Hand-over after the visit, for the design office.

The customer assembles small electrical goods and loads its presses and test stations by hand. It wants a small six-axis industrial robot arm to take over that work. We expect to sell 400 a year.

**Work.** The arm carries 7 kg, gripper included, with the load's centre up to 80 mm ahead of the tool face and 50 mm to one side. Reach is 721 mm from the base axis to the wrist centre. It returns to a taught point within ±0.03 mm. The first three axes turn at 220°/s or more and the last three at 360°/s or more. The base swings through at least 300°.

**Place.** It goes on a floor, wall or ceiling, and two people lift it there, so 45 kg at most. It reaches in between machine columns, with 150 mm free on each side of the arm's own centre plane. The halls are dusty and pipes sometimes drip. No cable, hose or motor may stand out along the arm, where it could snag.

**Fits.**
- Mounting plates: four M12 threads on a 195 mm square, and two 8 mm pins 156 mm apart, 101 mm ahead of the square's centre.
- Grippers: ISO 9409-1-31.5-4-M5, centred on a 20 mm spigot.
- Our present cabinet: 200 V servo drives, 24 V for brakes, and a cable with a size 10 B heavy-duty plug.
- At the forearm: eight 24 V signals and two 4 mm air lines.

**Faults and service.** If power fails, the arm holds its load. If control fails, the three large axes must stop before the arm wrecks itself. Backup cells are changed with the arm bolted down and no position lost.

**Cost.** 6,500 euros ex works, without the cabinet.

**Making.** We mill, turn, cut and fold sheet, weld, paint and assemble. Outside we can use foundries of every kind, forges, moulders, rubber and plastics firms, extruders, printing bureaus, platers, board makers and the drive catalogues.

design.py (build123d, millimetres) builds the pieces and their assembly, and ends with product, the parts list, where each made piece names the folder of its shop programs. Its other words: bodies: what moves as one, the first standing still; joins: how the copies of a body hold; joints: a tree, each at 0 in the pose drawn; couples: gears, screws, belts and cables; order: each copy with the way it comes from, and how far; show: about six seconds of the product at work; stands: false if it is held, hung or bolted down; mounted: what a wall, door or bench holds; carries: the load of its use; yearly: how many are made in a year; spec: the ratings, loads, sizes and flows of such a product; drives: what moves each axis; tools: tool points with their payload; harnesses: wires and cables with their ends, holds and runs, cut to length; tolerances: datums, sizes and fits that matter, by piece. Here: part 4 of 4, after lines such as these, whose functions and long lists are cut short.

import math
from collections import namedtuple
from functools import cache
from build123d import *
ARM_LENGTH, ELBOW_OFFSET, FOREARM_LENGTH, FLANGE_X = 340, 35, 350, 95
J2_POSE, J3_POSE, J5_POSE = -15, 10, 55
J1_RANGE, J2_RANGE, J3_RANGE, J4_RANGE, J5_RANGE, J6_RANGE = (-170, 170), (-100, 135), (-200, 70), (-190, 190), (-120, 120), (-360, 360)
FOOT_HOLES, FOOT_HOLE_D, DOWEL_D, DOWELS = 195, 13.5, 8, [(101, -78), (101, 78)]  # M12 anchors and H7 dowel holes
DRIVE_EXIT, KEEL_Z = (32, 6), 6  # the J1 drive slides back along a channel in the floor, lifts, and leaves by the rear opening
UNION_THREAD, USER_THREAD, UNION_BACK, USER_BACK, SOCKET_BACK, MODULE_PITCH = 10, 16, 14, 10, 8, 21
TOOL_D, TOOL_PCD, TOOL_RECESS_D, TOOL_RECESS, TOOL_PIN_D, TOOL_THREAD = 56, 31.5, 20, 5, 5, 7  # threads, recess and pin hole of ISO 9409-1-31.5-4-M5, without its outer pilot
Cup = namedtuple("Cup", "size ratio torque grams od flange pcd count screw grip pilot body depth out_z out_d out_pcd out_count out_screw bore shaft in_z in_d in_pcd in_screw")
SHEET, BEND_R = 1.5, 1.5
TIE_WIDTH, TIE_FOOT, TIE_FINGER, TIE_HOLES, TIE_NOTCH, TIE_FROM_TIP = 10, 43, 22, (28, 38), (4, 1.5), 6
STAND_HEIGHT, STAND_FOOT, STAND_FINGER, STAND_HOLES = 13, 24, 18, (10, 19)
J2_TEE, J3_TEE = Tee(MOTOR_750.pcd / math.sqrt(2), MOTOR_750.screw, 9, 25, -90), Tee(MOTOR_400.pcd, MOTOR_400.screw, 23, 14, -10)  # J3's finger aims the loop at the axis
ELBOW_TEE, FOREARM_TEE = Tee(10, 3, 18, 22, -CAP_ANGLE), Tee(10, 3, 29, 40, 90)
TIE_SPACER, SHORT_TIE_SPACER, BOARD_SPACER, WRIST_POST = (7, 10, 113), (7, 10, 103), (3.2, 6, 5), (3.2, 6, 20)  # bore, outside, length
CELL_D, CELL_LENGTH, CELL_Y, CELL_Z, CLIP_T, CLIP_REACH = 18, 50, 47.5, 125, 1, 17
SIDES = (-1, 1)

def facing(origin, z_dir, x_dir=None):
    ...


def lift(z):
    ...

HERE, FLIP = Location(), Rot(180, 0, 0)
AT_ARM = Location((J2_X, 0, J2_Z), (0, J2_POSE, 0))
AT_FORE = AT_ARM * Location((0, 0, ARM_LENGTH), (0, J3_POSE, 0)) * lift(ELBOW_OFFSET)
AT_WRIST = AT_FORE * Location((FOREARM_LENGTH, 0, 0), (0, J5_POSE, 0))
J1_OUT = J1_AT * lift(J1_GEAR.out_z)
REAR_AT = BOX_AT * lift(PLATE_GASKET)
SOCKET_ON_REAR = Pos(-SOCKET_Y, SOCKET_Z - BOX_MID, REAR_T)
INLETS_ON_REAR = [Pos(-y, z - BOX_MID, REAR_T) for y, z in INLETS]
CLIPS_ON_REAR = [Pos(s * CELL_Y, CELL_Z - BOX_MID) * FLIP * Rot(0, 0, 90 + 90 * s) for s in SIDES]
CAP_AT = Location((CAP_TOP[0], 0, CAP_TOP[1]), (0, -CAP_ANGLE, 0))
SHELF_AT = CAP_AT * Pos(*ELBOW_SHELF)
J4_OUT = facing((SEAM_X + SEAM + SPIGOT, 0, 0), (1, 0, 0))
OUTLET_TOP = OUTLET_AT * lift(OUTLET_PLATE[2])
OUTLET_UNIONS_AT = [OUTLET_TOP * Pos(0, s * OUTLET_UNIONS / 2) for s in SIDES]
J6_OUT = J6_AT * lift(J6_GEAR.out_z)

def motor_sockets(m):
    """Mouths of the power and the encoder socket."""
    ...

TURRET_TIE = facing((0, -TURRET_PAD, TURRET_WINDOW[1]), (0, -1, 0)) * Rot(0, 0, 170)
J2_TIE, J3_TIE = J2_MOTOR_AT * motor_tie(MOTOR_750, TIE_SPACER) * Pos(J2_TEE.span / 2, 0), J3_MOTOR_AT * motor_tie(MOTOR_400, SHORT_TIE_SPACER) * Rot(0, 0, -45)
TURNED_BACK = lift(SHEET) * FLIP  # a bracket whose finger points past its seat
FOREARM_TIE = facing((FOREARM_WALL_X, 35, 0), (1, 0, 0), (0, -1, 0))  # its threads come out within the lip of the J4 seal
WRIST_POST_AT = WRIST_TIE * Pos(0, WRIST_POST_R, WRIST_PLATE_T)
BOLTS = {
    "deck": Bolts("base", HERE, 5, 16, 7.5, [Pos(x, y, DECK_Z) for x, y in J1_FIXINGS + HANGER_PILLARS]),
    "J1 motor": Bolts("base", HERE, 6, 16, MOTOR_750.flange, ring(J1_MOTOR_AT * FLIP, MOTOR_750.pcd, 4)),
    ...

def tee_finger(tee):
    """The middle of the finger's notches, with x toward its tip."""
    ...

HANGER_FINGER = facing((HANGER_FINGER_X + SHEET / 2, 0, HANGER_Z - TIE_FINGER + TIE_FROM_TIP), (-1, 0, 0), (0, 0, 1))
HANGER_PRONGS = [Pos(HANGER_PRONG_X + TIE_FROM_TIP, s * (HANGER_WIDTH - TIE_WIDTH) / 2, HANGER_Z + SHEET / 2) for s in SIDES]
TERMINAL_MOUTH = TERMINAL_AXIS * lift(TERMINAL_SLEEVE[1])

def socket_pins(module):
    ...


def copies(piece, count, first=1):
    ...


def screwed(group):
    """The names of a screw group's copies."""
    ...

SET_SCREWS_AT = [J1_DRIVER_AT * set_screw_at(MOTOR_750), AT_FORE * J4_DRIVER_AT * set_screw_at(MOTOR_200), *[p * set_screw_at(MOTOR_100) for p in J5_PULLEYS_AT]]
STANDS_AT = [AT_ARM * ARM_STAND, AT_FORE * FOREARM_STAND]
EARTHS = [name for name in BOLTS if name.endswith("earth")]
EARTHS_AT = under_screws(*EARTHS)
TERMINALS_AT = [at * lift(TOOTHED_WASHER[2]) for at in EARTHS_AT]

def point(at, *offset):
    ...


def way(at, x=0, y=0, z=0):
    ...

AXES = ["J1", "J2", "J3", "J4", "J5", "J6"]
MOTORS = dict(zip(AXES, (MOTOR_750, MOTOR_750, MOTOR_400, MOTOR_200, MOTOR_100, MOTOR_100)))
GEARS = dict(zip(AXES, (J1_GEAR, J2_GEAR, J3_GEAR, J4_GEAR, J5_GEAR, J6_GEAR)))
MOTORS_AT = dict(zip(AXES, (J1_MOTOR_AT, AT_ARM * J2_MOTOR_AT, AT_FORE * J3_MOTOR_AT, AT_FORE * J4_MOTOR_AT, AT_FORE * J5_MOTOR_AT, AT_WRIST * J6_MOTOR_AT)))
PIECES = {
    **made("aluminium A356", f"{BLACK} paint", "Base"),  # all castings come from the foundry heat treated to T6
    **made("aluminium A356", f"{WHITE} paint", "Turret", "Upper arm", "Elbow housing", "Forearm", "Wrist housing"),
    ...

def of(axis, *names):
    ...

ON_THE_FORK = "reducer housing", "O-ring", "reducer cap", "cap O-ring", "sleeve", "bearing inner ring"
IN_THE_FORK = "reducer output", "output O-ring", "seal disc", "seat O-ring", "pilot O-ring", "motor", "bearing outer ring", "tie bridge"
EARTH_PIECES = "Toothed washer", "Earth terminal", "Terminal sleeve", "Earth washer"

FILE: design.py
MEMBERS = {
    "base": ["Base-1"],
    "turret": ["Turret-1", "Turret plug-1", "Right shoulder cover-1", "Left shoulder cover-1", *copies("Shoulder gasket", 2), "Tie bracket-1",
               "Stop block-1", *copies("Stop dowel", 2), *copies("J2 bumper", 2), *of("J1", "reducer output", "cable tube", "tube O-ring"), *of("J2", *ON_THE_FORK)],
    "arm": ["Upper arm-1", "Right arm cover-1", "Left arm cover-1", *copies("Arm gasket", 2), *copies("Tie spacer", 2), "Tie stand-1",
            "Stop block-2", *copies("Stop dowel", 2, 3), *copies("J3 bumper", 2), *of("J2", *IN_THE_FORK), *of("J3", *ON_THE_FORK)],
    "elbow": ["Elbow housing-1", "Elbow cap-1", "Elbow gasket-1", *copies("Pillar", 2, 3), *copies("Slot washer", 2, 5), *copies("Short tie spacer", 2), "Elbow bracket-1",
              *of("J3", *IN_THE_FORK), *of("J4", "reducer housing", "O-ring", "lip seal", "motor", "motor plate", "belt")],
    "forearm": ["Forearm-1", "Forearm plug-1", "Right forearm cover-1", "Left forearm cover-1", *copies("Forearm gasket", 2), *copies("Oval lid", 2), *copies("Lid screw", 4),
                *copies("Lid O-ring", 2), "Outlet plate-1", "Outlet O-ring-1", "User socket-1", *copies("Air outlet", 2), "Forearm bracket-1", "Tie stand-2",
                *of("J4", "reducer output", "cable tube", "tube O-ring"), *of("J5", "reducer housing", "O-ring", "sleeve", "bearing inner ring", "motor", "motor plate", "belt")],
    "wrist": ["Wrist housing-1", "Wrist collar-1", "Wrist tie plate-1", "Wrist tie post-1",
              *of("J5", "reducer output", "bearing outer ring"), *of("J6", "reducer housing", "O-ring", "pilot O-ring", "motor")],
    "flange": ["Tool flange-1", *of("J6", "reducer output", "output O-ring")],
    "J1 input": of("J1", "wave generator", "hollow pulley"),
    "J1 rotor": [*of("J1", "rotor", "motor pulley"), "Set screw-1"],
    "J4 input": of("J4", "wave generator", "hollow pulley"),
    "J4 rotor": [*of("J4", "rotor", "motor pulley"), "Set screw-2"],
    "J5 input": ["J5 wave generator-1", "J5 pulley-1", "Set screw-4"],
    "J5 rotor": ["J5 rotor-1", "J5 motor pulley-1", "Set screw-3"],
    **{f"{axis} rotor": of(axis, "rotor", "wave generator") for axis in ("J2", "J3", "J6")},
}
BODIES = {body: [*members, *[name for group, b in BOLTS.items() if b.body == body for name in screwed(group)],
                 *[f"{piece}-{k}" for k, group in enumerate(EARTHS, 1) if BOLTS[group].body == body for piece in EARTH_PIECES]] for body, members in MEMBERS.items()}
LINKS = ["base", "turret", "arm", "elbow", "forearm", "wrist", "flange"]
AXES_AT = dict(zip(AXES, (J1_OUT, AT_ARM * Rot(-90, 0, 0), AT_ARM * lift(ARM_LENGTH) * Rot(-90, 0, 0), AT_FORE * J4_OUT, AT_WRIST * Rot(-90, 0, 0), AT_WRIST * J6_OUT)))
TRAVELS = [[end - pose for end in travel] for travel, pose in zip((J1_RANGE, J2_RANGE, J3_RANGE, J4_RANGE, J5_RANGE, J6_RANGE), (0, J2_POSE, J3_POSE, 0, J5_POSE, 0))]
MOTOR_LINKS = dict(zip(AXES, ("base", "arm", "elbow", "elbow", "forearm", "wrist")))
BELTED = {"J1": ("J1 motor pulley-1", "J1 hollow pulley-1"), "J4": ("J4 motor pulley-1", "J4 hollow pulley-1"), "J5": ("J5 motor pulley-1", "J5 pulley-1")}
RATINGS = [(145, 300, 300), (137, 330, 250), (63, 135, 320), (24, 56, 450), (16, 37, 400), (7, 23, 600)]  # N m rated and peak, degrees a second


def hinge(name, on, moves, at, **more):
    return {"name": name, "type": "hinge", "on": on, "moves": moves, "at": point(at), "axis": way(at, z=1), **more}


# The ranges are the controller's, which also keeps the forearm off the base. J1, J2 and J3 meet their bumpers within a degree further on;
# bumpers, and the post if it is bent, are renewed after a run-in at speed. The wrist has no stops.
JOINTS = [
    *[hinge(axis, LINKS[k], LINKS[k + 1], AXES_AT[axis], range=TRAVELS[k]) for k, axis in enumerate(AXES)],
    *[hinge(f"{axis} input", MOTOR_LINKS[axis], f"{axis} input", AXES_AT[axis]) for axis in BELTED],
    *[hinge(f"{axis} rotor", MOTOR_LINKS[axis], f"{axis} rotor", MOTORS_AT[axis]) for axis in AXES],
]
COUPLES = [
    *[{"follows": f"{axis} {'input' if axis in BELTED else 'rotor'}", "drive": axis, "ratio": -g.ratio if isinstance(g, Cup) else g.ratio + (axis in BELTED),
       "between": of(axis, "wave generator", "reducer output"), "unit": True} for axis, g in GEARS.items()],
    *[{"follows": f"{axis} rotor", "drive": f"{axis} input", "between": pulleys, "belt": f"{axis} belt-1"} for axis, pulleys in BELTED.items()],
]
JOINS = [
    ["J1 cable tube-1", "Turret-1", "press"], ["J4 cable tube-1", "Forearm-1", "press"],
    *[[dowel, piece, "press"] for k, link in ((1, "Turret-1"), (2, "Upper arm-1")) for dowel in copies("Stop dowel", 2, 2 * k - 1) for piece in (link, f"Stop block-{k}")],
    ["Turret plug-1", "Turret-1", "snap"], ["Forearm plug-1", "Forearm-1", "snap"],
    *[[*of(axis, "lip seal", "reducer housing"), "press"] for axis in ("J1", "J4")],  # a V-ring grips by its own stretch
    *[[bumper, stop, "glue"] for axis, stop in (("J1", "Stop post-1"), ("J2", "Stop block-1"), ("J3", "Stop block-2")) for bumper in copies(f"{axis} bumper", 2)],
    *[[f"{axis} bearing outer ring-1", link, "press"] for axis, link in (("J2", "Upper arm-1"), ("J3", "Elbow housing-1"), ("J5", "Wrist housing-1"))],  # with retaining compound
    *[[f"Cell clip-{k}", f"Encoder cell-{k}", "clamp"] for k in (1, 2)],
]

# ================================================================ order of assembly
ABOVE, BELOW, LEFT, RIGHT, BEHIND, BEFORE = [0, 0, 1], [0, 0, -1], [0, 1, 0], [0, -1, 0], [-1, 0, 0], [1, 0, 0]
FORWARD, BACKWARD, OVER, OFF_CAP = way(AT_FORE, x=1), way(AT_FORE, x=-1), way(AT_FORE, z=1), way(AT_FORE * CAP_AT, z=1)
OUTWARD, INWARD = way(AT_WRIST, x=1), way(AT_WRIST, x=-1)


def put(names, side=None, travel=40):
    return {"put": [names] if isinstance(names, str) else names, **({"from": side, "travel": travel} if side else {})}


def fasten(group, travel=40, part=slice(None)):
    bolts = BOLTS[group]
    return put(screwed(group)[part], way(bolts.frame * bolts.places[part][0], z=1), travel)


def group(name, *steps):
    return {"group": name, "steps": list(steps)}


def reducer(axis):
    return of(axis, "reducer housing", "reducer output", "wave generator")


def belt_drive(axis, screw, *more):
    at = MOTORS_AT[axis]
    return group(f"{axis} drive", put(of(axis, "motor", "rotor")), put(of(axis, "motor plate"), way(at, z=1)), fasten(f"{axis} motor", 120),
                 put(BELTED[axis][0], way(at, z=1)), put(f"Set screw-{screw}", way(SET_SCREWS_AT[screw - 1], z=1)), *more)


def fit_belt(axis):
    """The belt is laid over the motor pulley's flange by hand. On J1 and J4 that is done on the bench, and the hollow pulley, which has no flange, slides into the loop.
    On J5 the loop then slides onto the reducer's pulley, which has no outer flange, before the motor's plate is drawn back and bolted."""
    return {"put": of(axis, "belt"), "in_place": "wound"}


def earth_point(screw):
    number = EARTHS.index(screw) + 1
    side = way(EARTHS_AT[number - 1], z=1)
    return [put(f"Toothed washer-{number}", side), put([f"Earth terminal-{number}", f"Terminal sleeve-{number}"], side), put(f"Earth washer-{number}", side), fasten(screw)]


def hollow_gear(axis, back):
    return group(f"{axis} gear", put(reducer(axis)), put(of(axis, "O-ring"), back, 50), put(of(axis, "hollow pulley"), back), fasten(f"{axis} pulley"))


def fork_joint(axis, link, side, number, spacer):
    """The stop block and then the link go into the fork; the reducer comes from the left, motor and sleeve from the right."""
    return [group(f"{axis} stop", put(f"Stop block-{number}"), put(copies(f"{axis} bumper", 2), RIGHT)),
            put(f"@{axis} stop", RIGHT), fasten(f"{axis} stop"), put(copies("Stop dowel", 2, 2 * number - 1), LEFT),
            group(f"{axis} link", put(link), put(of(axis, "bearing outer ring", "bearing inner ring"), RIGHT)),
            put(f"@{axis} link", side, 200), *[put(of(axis, name), LEFT, 60) for name in ("seat O-ring", "seal disc")],
            group(f"{axis} gear", put(reducer(axis)), put(of(axis, "O-ring", "output O-ring"), RIGHT)),
            put(f"@{axis} gear", LEFT, 70), fasten(f"{axis} flange"), fasten(f"{axis} output", 190),
            group(f"{axis} drive", put(of(axis, "motor", "rotor")), put(of(axis, "pilot O-ring"), LEFT)),
            put(f"@{axis} drive", RIGHT, 200), fasten(f"{axis} motor", 180), fasten(f"{axis} shaft", 50),
            put(copies(spacer, 2), RIGHT, 160), put(of(axis, "tie bridge"), RIGHT, 60), fasten(f"{axis} tie", 180),
            put(of(axis, "cap O-ring"), LEFT), put(of(axis, "reducer cap"), LEFT), fasten(f"{axis} cap"), put(of(axis, "sleeve"), RIGHT, 60), fasten(f"{axis} sleeve")]


def side_covers(link):
    count = len(BOLTS[f"{link} covers"].places) // 2
    return [step for k, (name, side) in enumerate((("Right", RIGHT), ("Left", LEFT))) for step in (
        put(f"{link.capitalize()} gasket-{k + 1}", side), put(f"{name} {link} cover-1", side, 60), fasten(f"{link} covers", 60, slice(k * count, (k + 1) * count)))]


ORDER = [
    put("Base-1"), *[{"put": [f"Motor block-{k}"], "path": [[15, 0, 0], [0, 0, -180]]} for k in (1, 2)],
    *[{"put": [f"Pillar-{k}"], "path": [[-10, 0, 0], [0, 0, -180]]} for k in (1, 2)], fasten("deck"), *earth_point("base earth"),
    belt_drive("J1", 1, fit_belt("J1")),
    {"put": ["@J1 drive"], "path": [[-DRIVE_EXIT[0], 0, 0], [0, 0, DRIVE_EXIT[1]], [-170, 0, 0]]}, put(copies("Slot washer", 4), BELOW), fasten("J1 plate", 100),
    hollow_gear("J1", BELOW), put("@J1 gear", ABOVE, 70), fasten("J1 flange"), put("J1 lip seal-1", ABOVE),
    {"put": ["Harness hanger-1"], "path": [[0, 0, -5], [-20, 0, 0], [0, 0, -140]]},
    *[{"put": [screw], "path": [[0, 0, -40], [-40, -25 * s, 0], [0, 0, -120]]} for screw, s in zip(screwed("hanger"), SIDES)],
    group("turret", put("Turret-1"), put("J1 cable tube-1", BELOW), put("J1 tube O-ring-1", BELOW, 90)), put("@turret", ABOVE, 100), fasten("J1 output", 60), put("Turret plug-1", ABOVE),
    put("Stop post-1", ABOVE), fasten("post"), put(copies("J1 bumper", 2), ABOVE),
    *fork_joint("J2", "Upper arm-1", ABOVE, 1, "Tie spacer"), put("Tie bracket-1", RIGHT), fasten("turret tie"), *earth_point("turret earth"),
    *fork_joint("J3", "Elbow housing-1", way(AT_ARM, z=1), 2, "Short tie spacer"), put("Tie stand-1", RIGHT), fasten("arm stand"), *earth_point("arm earth"),
    put("Pillar-3", BACKWARD, 150), {"put": ["Pillar-4"], "path": [way(AT_FORE, x=-20), [0, -15, 0], way(AT_FORE, x=-130)]}, fasten("bulkhead"),
    hollow_gear("J4", BACKWARD), put("@J4 gear", FORWARD, 70), fasten("J4 flange"), put("J4 lip seal-1", FORWARD),
    belt_drive("J4", 2, fit_belt("J4")), put("@J4 drive", BACKWARD, 180), put(copies("Slot washer", 2, 5), BACKWARD, 120), fasten("J4 plate", 120),
    put("Elbow bracket-1", OFF_CAP), fasten("elbow tie"), *earth_point("elbow earth"),
    group("forearm", put("Forearm-1"), put("J4 cable tube-1", BACKWARD), put("J4 tube O-ring-1", BACKWARD, 70), put("Forearm bracket-1", LEFT, 60), fasten("forearm tie")),
    put("@forearm", FORWARD, 80), fasten("J4 output", 280), put("Forearm plug-1", FORWARD, 150),
    group("wrist", put("Wrist housing-1"), put("Wrist tie plate-1", RIGHT), fasten("wrist tie"), put(of("J5", "bearing outer ring", "bearing inner ring"), RIGHT)), put("@wrist", FORWARD, 120),
    group("J5 gear", put(reducer("J5")), put("J5 O-ring-1", RIGHT), put("J5 pulley-1", LEFT), put("Set screw-4", way(SET_SCREWS_AT[3], z=1))),
    put("@J5 gear", LEFT), fasten("J5 flange"), fasten("J5 output", 90), put("J5 sleeve-1", RIGHT), fasten("J5 sleeve"), put("Wrist tie post-1", RIGHT), fasten("wrist post"),
    belt_drive("J5", 3), put("@J5 drive", LEFT, 100), fit_belt("J5"), fasten("J5 plate"), put("Tie stand-2", RIGHT), fasten("forearm stand"), *earth_point("forearm earth"),
    group("J6 drive", put(of("J6", "motor", "rotor")), put("J6 pilot O-ring-1", OUTWARD), put("Wrist collar-1", OUTWARD), fasten("J6 motor", 100)), put("@J6 drive", OUTWARD, 110),
    group("J6 gear", put(reducer("J6")), put("J6 O-ring-1", INWARD)), put("@J6 gear", OUTWARD), fasten("J6 flange"), fasten("J6 shaft"),
    put("J6 output O-ring-1", OUTWARD), put("Tool flange-1", OUTWARD), fasten("J6 output"),
    group("outlet", put("Outlet plate-1"), put(["User socket-1", *copies("Air outlet", 2)], OVER)), put("Outlet O-ring-1", OVER), put("@outlet", OVER), fasten("outlet"),
    group("rear plate", put("Rear plate-1"), put(["Main socket-1", "Main socket insert-1"], BEHIND), fasten("socket"),
          *[put([f"Air inlet-{k}", f"Air inlet collar-{k}"], BEHIND) for k in (1, 2)],
          put(copies("Cell clip", 2), BEFORE), put(copies("Encoder cell", 2), ABOVE, 60), fasten("clips"), *earth_point("plate earth"),
          put(copies("Board spacer", 4), BEFORE), put("Junction board-1", BEFORE), fasten("board")),
    put("Rear gasket-1", BEHIND), put(copies("Plate shim", 6), BEHIND), put("@rear plate", BEHIND), fasten("rear"),
    put("Bottom gasket-1", BELOW), put(copies("Plate shim", 6, 7), BELOW), put("Bottom plate-1", BELOW), fasten("bottom"),
    *side_covers("shoulder"), *side_covers("arm"),
    *[fasten(name, part=half) for name in ("drum", "waist") for half in (slice(0, 2), slice(2, 4))],
    put("Elbow gasket-1", OFF_CAP, 100), put("Elbow cap-1", OFF_CAP, 100), fasten("elbow cap", 90),
    *side_covers("forearm"),
    *[step for k, side in enumerate((RIGHT, LEFT)) for step in (
        fasten("forearm noses", part=slice(k, k + 1)), put(f"Lid O-ring-{k + 1}", side), put(f"Oval lid-{k + 1}", side), put(copies("Lid screw", 2, 2 * k + 1), side))],
]


# ================================================================ wiring
SUPPLY_NETS = ["+5V", "GND", "VBAT", "SCREEN"]  # four pins of the board's socket for each encoder
CABINET_NETS = ["+5V", "GND", None, "SCREEN"]  # and its first four


def end(on, by, at, **more):
    return {"on": on, "by": by, "at": point(at), "out": way(at, z=1), "row": way(at, x=1), **more}


def socket_end(module):
    back = REAR_AT * SOCKET_ON_REAR * lift(-SOCKET_BACK)
    return end("Main socket insert-1", "solder", back * Pos(MODULE_PITCH * module, 0) * FLIP, pins={str(k + 1): point(back * p) for k, p in enumerate(socket_pins(module))})


def motor_end(axis, socket):
    return end(f"{axis} motor-1", ("Micro-Fit 2x3", "JST GH 7")[socket], MOTORS_AT[axis] * motor_sockets(MOTORS[axis])[socket], keyed="a label with the axis")


def tie(copy, finger, bundle):
    """A tie in a finger's notches; the bundle lies on the finger, or under it if its size is negative."""
    return {"tie": copy, "at": point(finger, 0, 0, (bundle + math.copysign(SHEET, bundle)) / 2), "along": way(finger, x=1)}


def stand_tie(number, y, z):
    at = STANDS_AT[number - 1]
    return {"tie": f"Tie stand-{number}", "at": point(at, TIE_FROM_TIP - STAND_FINGER, y, STAND_HEIGHT + z), "along": way(at, x=1)}


def earth_end(number, screw):
    return end(screwed(screw)[0], "ring M4", TERMINALS_AT[number - 1] * TERMINAL_MOUTH, drawn=f"Terminal sleeve-{number}")


def run(start, length, stop, frame=HERE, *points, cover=None):
    return {"via": [start, length, *[point(frame, *p) for p in points], stop], **({"cover": cover} if cover else {})}


def motor_wires(k, axis):
    size, amps = {750: (20, 4.8), 400: (22, 2.8), 200: (24, 1.6), 100: (24, 1.1)}[MOTORS[axis].watts]
    phases = enumerate(zip("UVW", ("red", "white", "black")), 1)
    return [*[[f"{axis}_{phase}", f"power.{4 * k + n}", f"{axis} motor.{n}", f"AWG{size} flex PTFE {colour}", amps] for n, (phase, colour) in phases],
            ["PE", f"power.{4 * k + 4}", f"{axis} motor.4", EARTH_WIRE],
            *[[f"{axis}_BRAKE{n}", f"aux.{2 * k + n}", f"{axis} motor.{4 + n}", "AWG26 flex PTFE yellow", 0.4] for n in (1, 2)]]


def encoder_cables(k, axis):
    """Two thin cables bear twice the twist of one thick one. The data pair runs unbroken to the main socket; each drain wire has a pin at both ends."""
    data = zip((f"{axis}_SD_A", f"{axis}_SD_B", "SCREEN"), ("blue", "white", "grey"), (0.02, 0.02, 0))
    supply = zip(SUPPLY_NETS, ("red", "black", "brown", "grey"), (0.1, 0.1, 0.001, 0))
    return [{"kind": f"{count}x0.08 screened robot cable, PTFE, twisted, drain wire included", "d": 1.8, "from": start, "to": f"{axis} encoder",
             "cores": [[net, str(4 + count * k + n), str(before + n), colour, amps] for n, (net, colour, amps) in enumerate(cores, 1)]}
            for start, count, before, cores in (("board", 4, 0, supply), ("signal", 3, 4, data))]


def board_end(reference, **more):
    return {"board": "Junction board-1", "ref": reference, **more}


# The cabinet holds the six drives and the two-channel stop circuit, which cuts them and drops the brakes. Through the main socket it gives:
#   three phases of 200 V and earth to each motor, from its own drive: 4.8 A (J1, J2), 2.8 A (J3), 1.6 A (J4), 1.1 A (J5, J6), three times that for seconds;
#   24 V, 0.4 A to each brake, from that drive's brake output;
#   5 V, 0.6 A to the junction board, which feeds the six encoders; each answers its drive on one RS-485 pair;
#   eight user lines of 24 V, 0.5 A to the socket on the forearm.
# The rear plate and each casting up to the forearm have an earth lead and a screw of their own; the wrist is earthed by its motor, through bare faces.
# The screens go on to the drives, and one of the board's screws bonds them to the rear plate.
# Two 3.6 V cells keep the encoders' turn counts through the junction board. Two hoses take air at 6 bar to the forearm.
# Cells, their plugs and the board are all on the rear plate, and wires and hoses have slack for it to be drawn 70 off with the robot bolted down.
# Across the joints the wires lie loose and greased, with no braid, so that each twists by itself.
# The thickest, 1.8 across, bear 1000 degrees a metre: J4 asks 880, J1 670. The soft hoses are sheared by 3 in 100. J5 is crossed in a coil.
EARTH_WIRE = "AWG20 flex PTFE green-yellow"
EARTH_PINS = ["signal.23", "signal.24", "aux.21", "aux.22", "aux.23", "aux.24"]
TURRET_FINGER = TURRET_TIE * TURNED_BACK * facing((SHEET / 2, 0, TIE_FINGER - TIE_FROM_TIP), (-1, 0, 0), (0, 0, 1))
ARM_HARNESS = {
    "name": "Arm", "after": "Tool flange-1",
    "ends": {"power": socket_end(-1), "aux": socket_end(0), "signal": socket_end(1), "board": board_end("J1"),
             **{name: earth_end(k, name) for k, name in enumerate(EARTHS, 1)},
             "user": end("User socket-1", "JST GH 8", AT_FORE * OUTLET_TOP * lift(-USER_BACK) * FLIP),
             **{f"{axis} {name}": motor_end(axis, k) for axis in AXES for k, name in enumerate(("motor", "encoder"))},
             **{f"inlet {k}": end(f"Air inlet-{k}", "fitting", REAR_AT * at * lift(-UNION_BACK) * FLIP) for k, at in enumerate(INLETS_ON_REAR, 1)},
             **{f"outlet {k}": end(f"Air outlet-{k}", "fitting", AT_FORE * at * lift(-UNION_BACK) * FLIP, after="@outlet") for k, at in enumerate(OUTLET_UNIONS_AT, 1)}},
    "holds": {"box": {"at": [-112, 53, 74], "along": BEFORE}, "hoses": tie("Harness hanger-1", HANGER_PRONGS[0], 7), "trunk": tie("Harness hanger-1", HANGER_PRONGS[1], 12),
              "base": tie("Harness hanger-1", HANGER_FINGER, 13), "turret": tie("Tie bracket-1", TURRET_FINGER, 16),
              "shoulder": tie("J2 tie bridge-1", AT_ARM * J2_TIE * tee_finger(J2_TEE), 16), "arm": stand_tie(1, 0, 6),
              "elbow": tie("J3 tie bridge-1", AT_FORE * J3_TIE * tee_finger(J3_TEE), 12), "tail": tie("Elbow bracket-1", AT_FORE * SHELF_AT * tee_finger(ELBOW_TEE), 10),
              "forearm": tie("Forearm bracket-1", AT_FORE * FOREARM_TIE * tee_finger(FOREARM_TEE), -13), "cheek": stand_tie(2, 9.5, -3),
              "wrist": {"tie": "Wrist tie post-1", "at": point(AT_WRIST * WRIST_POST_AT, 0, 5.6, WRIST_POST[2] - 4), "along": OUTWARD}},
    "runs": [run("power", 50, "box"), run("aux", 65, "box", HERE, (-130, 30, 66)), run("signal", 85, "box", HERE, (-125, 10, 70), (-124, 35, 74)),
             run("board", 85, "box", HERE, (-138, 15, 88), (-130, 42, 80)), run("signal", 65, "plate earth", HERE, (-132, -5, 48), (-143, -8, 35)),
             run("box", 175, "trunk", HERE, (-90, 54, 88), (-72, 58, 112), (-50, 72, 108), (-40, 70, 78), cover="braid"),
             run("trunk", 105, "J1 motor", HERE, (-45, 66, 60), (-75, 62, 52)), run("trunk", 105, "J1 encoder", HERE, (-45, 66, 54)),
             run("trunk", 140, "base earth", HERE, (20, 68, 90), (30, 75, 150)),
             run("trunk", 145, "base", HERE, (15, 50, 70), (22, 32, 50), (20, 20, 22), (6, 5, 18), cover="braid"),
             run("inlet 1", 220, "hoses", HERE, (-110, -54, 48), (-75, -57, 25), (-48, -76, 45), (-50, -70, 72), (-32, -60, 68)),
             run("inlet 2", 220, "hoses", HERE, (-110, -54, 100), (-75, -58, 114), (-40, -80, 118), (-35, -82, 90), (-35, -64, 70)),
             run("hoses", 140, "base", HERE, (14, -50, 67), (20, -32, 50), (18, -20, 22), (5, -5, 18)),
             run("base", 255, "turret", HERE, (0, 0, 135), (0, 4, 200), (2, -12, 229), (6, -40, 236)),
             run("turret", 45, "turret earth", HERE, (17, -77, 240)),
             run("turret", 245, "shoulder", HERE, (7, -88, 244), (0, -108, 280), (-12, -116, 340), (5, -112, 390), (17, -85, 406)),
             run("shoulder", 110, "J2 motor", AT_ARM, (4, -25, 52), (14, -8, 68), (17, -25, 76)),
             run("shoulder", 120, "J2 encoder", AT_ARM, (-3, -25, 52), (-12, -6, 66), (-17, -22, 76)),
             run("shoulder", 230, "arm", AT_ARM, (-2, -26, 72), (-18, -24, 120), (-25, -55, 162), (-24, -88, 184), cover="braid"),
             run("arm", 60, "arm earth"),
             run("arm", 250, "elbow", AT_ARM, (5, -112, 262), (42, -113, 305), (36, -90, 332), (-5, -64, 352)),
             run("elbow", 75, "J3 motor", AT_FORE, (-36, -40, -16), (-54, -30, -22)),
             run("elbow", 85, "J3 encoder", AT_FORE, (-36, -40, -22), (-54, -30, -42)),
             run("elbow", 66, "elbow earth", AT_FORE, (-40, -42, -10), (-58, -48, -4)),
             run("elbow", 80, "J4 motor", AT_FORE, (-26, -40, 2), (-22, -48, 16), (-16, -54, 27)),
             run("elbow", 110, "J4 encoder", AT_FORE, (-30, -40, 2), (-34, -42, 30), (-24, -50, 50)),
             run("elbow", 130, "tail", AT_FORE, (-38, -36, -3), (-60, -34, 10), (-76, -18, 11), (-66, -2, 5), cover="braid"),
             run("tail", 216, "forearm", AT_FORE, (0, 0, 3), (70, 0, 0)),
             run("forearm", 35, "J5 motor"), run("forearm", 43, "J5 encoder"), run("forearm", 100, "user", AT_FORE, (190, 0, 12), (208, 0, 32), (195, 0, 42)),
             run("forearm", 72, "outlet 1", AT_FORE, (183, -10, 16)), run("forearm", 72, "outlet 2", AT_FORE, (183, 10, 16)),
             run("forearm", 135, "forearm earth", AT_FORE, (185, -20, -15), (205, -48, -30)),
             run("forearm", 120, "cheek", AT_FORE, (186, -16, -3), (200, -47, -6), (225, -57, -6), cover="braid"),
             run("cheek", 258, "wrist", AT_FORE, (300, -55, -17), (350, -56, -24), (373, -56, 0), (350, -55, 22), (330, -52, 0), (350, -47, -17), (366, -43, -3), cover="sleeve"),
             run("wrist", 38, "J6 motor"), run("wrist", 46, "J6 encoder", AT_WRIST, (-11, -45, -3), (-18, -47, 7))],
    "wires": [*[wire for k, axis in enumerate(AXES) for wire in motor_wires(k, axis)],
              *[["PE", pin, f"{name}.1", EARTH_WIRE] for pin, name in zip(EARTH_PINS, EARTHS)],
              *[[CABINET_NETS[n - 1], f"signal.{n}", f"board.{n}", f"AWG24 {colour}", amps] for n, colour, amps in ((1, "red", 0.6), (2, "black", 0.6), (4, "grey", 0))],
              *[[f"USER{n}", f"aux.{12 + n}", f"user.{n}", "AWG26 flex PTFE blue", 0.5] for n in range(1, 9)]],
    "cables": [*[cable for k, axis in enumerate(AXES) for cable in encoder_cables(k, axis)], *[{"kind": "PU hose", "d": 4, "from": f"inlet {k}", "to": f"outlet {k}"} for k in (1, 2)]],
}
HARNESSES = [
    ARM_HARNESS,
    *[{"name": f"Cell {k}", "after": "Junction board-1",
       "ends": {"cell": end(f"Encoder cell-{k}", "lead", Pos(*point(REAR_AT * at, 0, 0, CELL_D / 2 + CLIP_T)) * lift(CELL_LENGTH / 2)),
                "board": board_end(f"J{k + 1}", keyed="labels; either cell may take either socket")},
       "runs": [run("cell", 45, "board")],
       "wires": [[net, f"cell.{n}", f"board.{n}", f"AWG26 {colour}", 0.001] for n, net, colour in ((1, f"CELL{k}", "red"), (2, "GND", "black"))]} for k, at in enumerate(CLIPS_ON_REAR, 1)],
]

product = {
    "name": "Six-axis industrial robot arm, 7 kg, 721 mm",
    "yearly": 400,
    "pieces": PIECES,
    "bodies": BODIES,
    "joins": JOINS,
    "joints": JOINTS,
    "couples": COUPLES,
    "drives": [{"joint": axis, "by": of(axis, "motor", "rotor"), "rated": rated, "peak": peak, "speed": speed, "brake": True} for axis, (rated, peak, speed) in zip(AXES, RATINGS)],
    "tools": [{"on": "Tool flange-1", "at": point(AT_WRIST, FLANGE_X, 0, 0), "payload_kg": 7}],
    "order": ORDER,
    "tolerances": {"together": [["Turret", "Stop block"], ["Upper arm", "Stop block"]]},
    "harnesses": HARNESSES,
    "show": [
        {"move": {"J1": 55, "J2": 65, "J3": 5, "J5": -30}, "seconds": 1.2},
        {"move": {"J2": 25, "J3": -30, "J5": 15, "J6": 90}, "seconds": 0.9},
        {"move": {"J1": 0, "J2": 10, "J3": -45, "J4": 120, "J5": -115, "J6": -90}, "seconds": 1.3},
        {"move": {"J1": -60, "J2": 65, "J3": 5, "J4": 0, "J5": -30, "J6": 270}, "seconds": 1.5},
        {"move": {axis: 0 for axis in AXES}, "seconds": 1.2},
    ],
    "stands": False,
    "mounted": ["Base-1"],
    "carries": [{"on": ["Tool flange-1"], "newtons": 69}],
    "spec": {"grams": 40000, "volts": 200, "mates": [["Tool flange-1", f"PCD {TOOL_PCD}"], ["Base-1", f"holes {FOOT_HOLES}"]]},
}
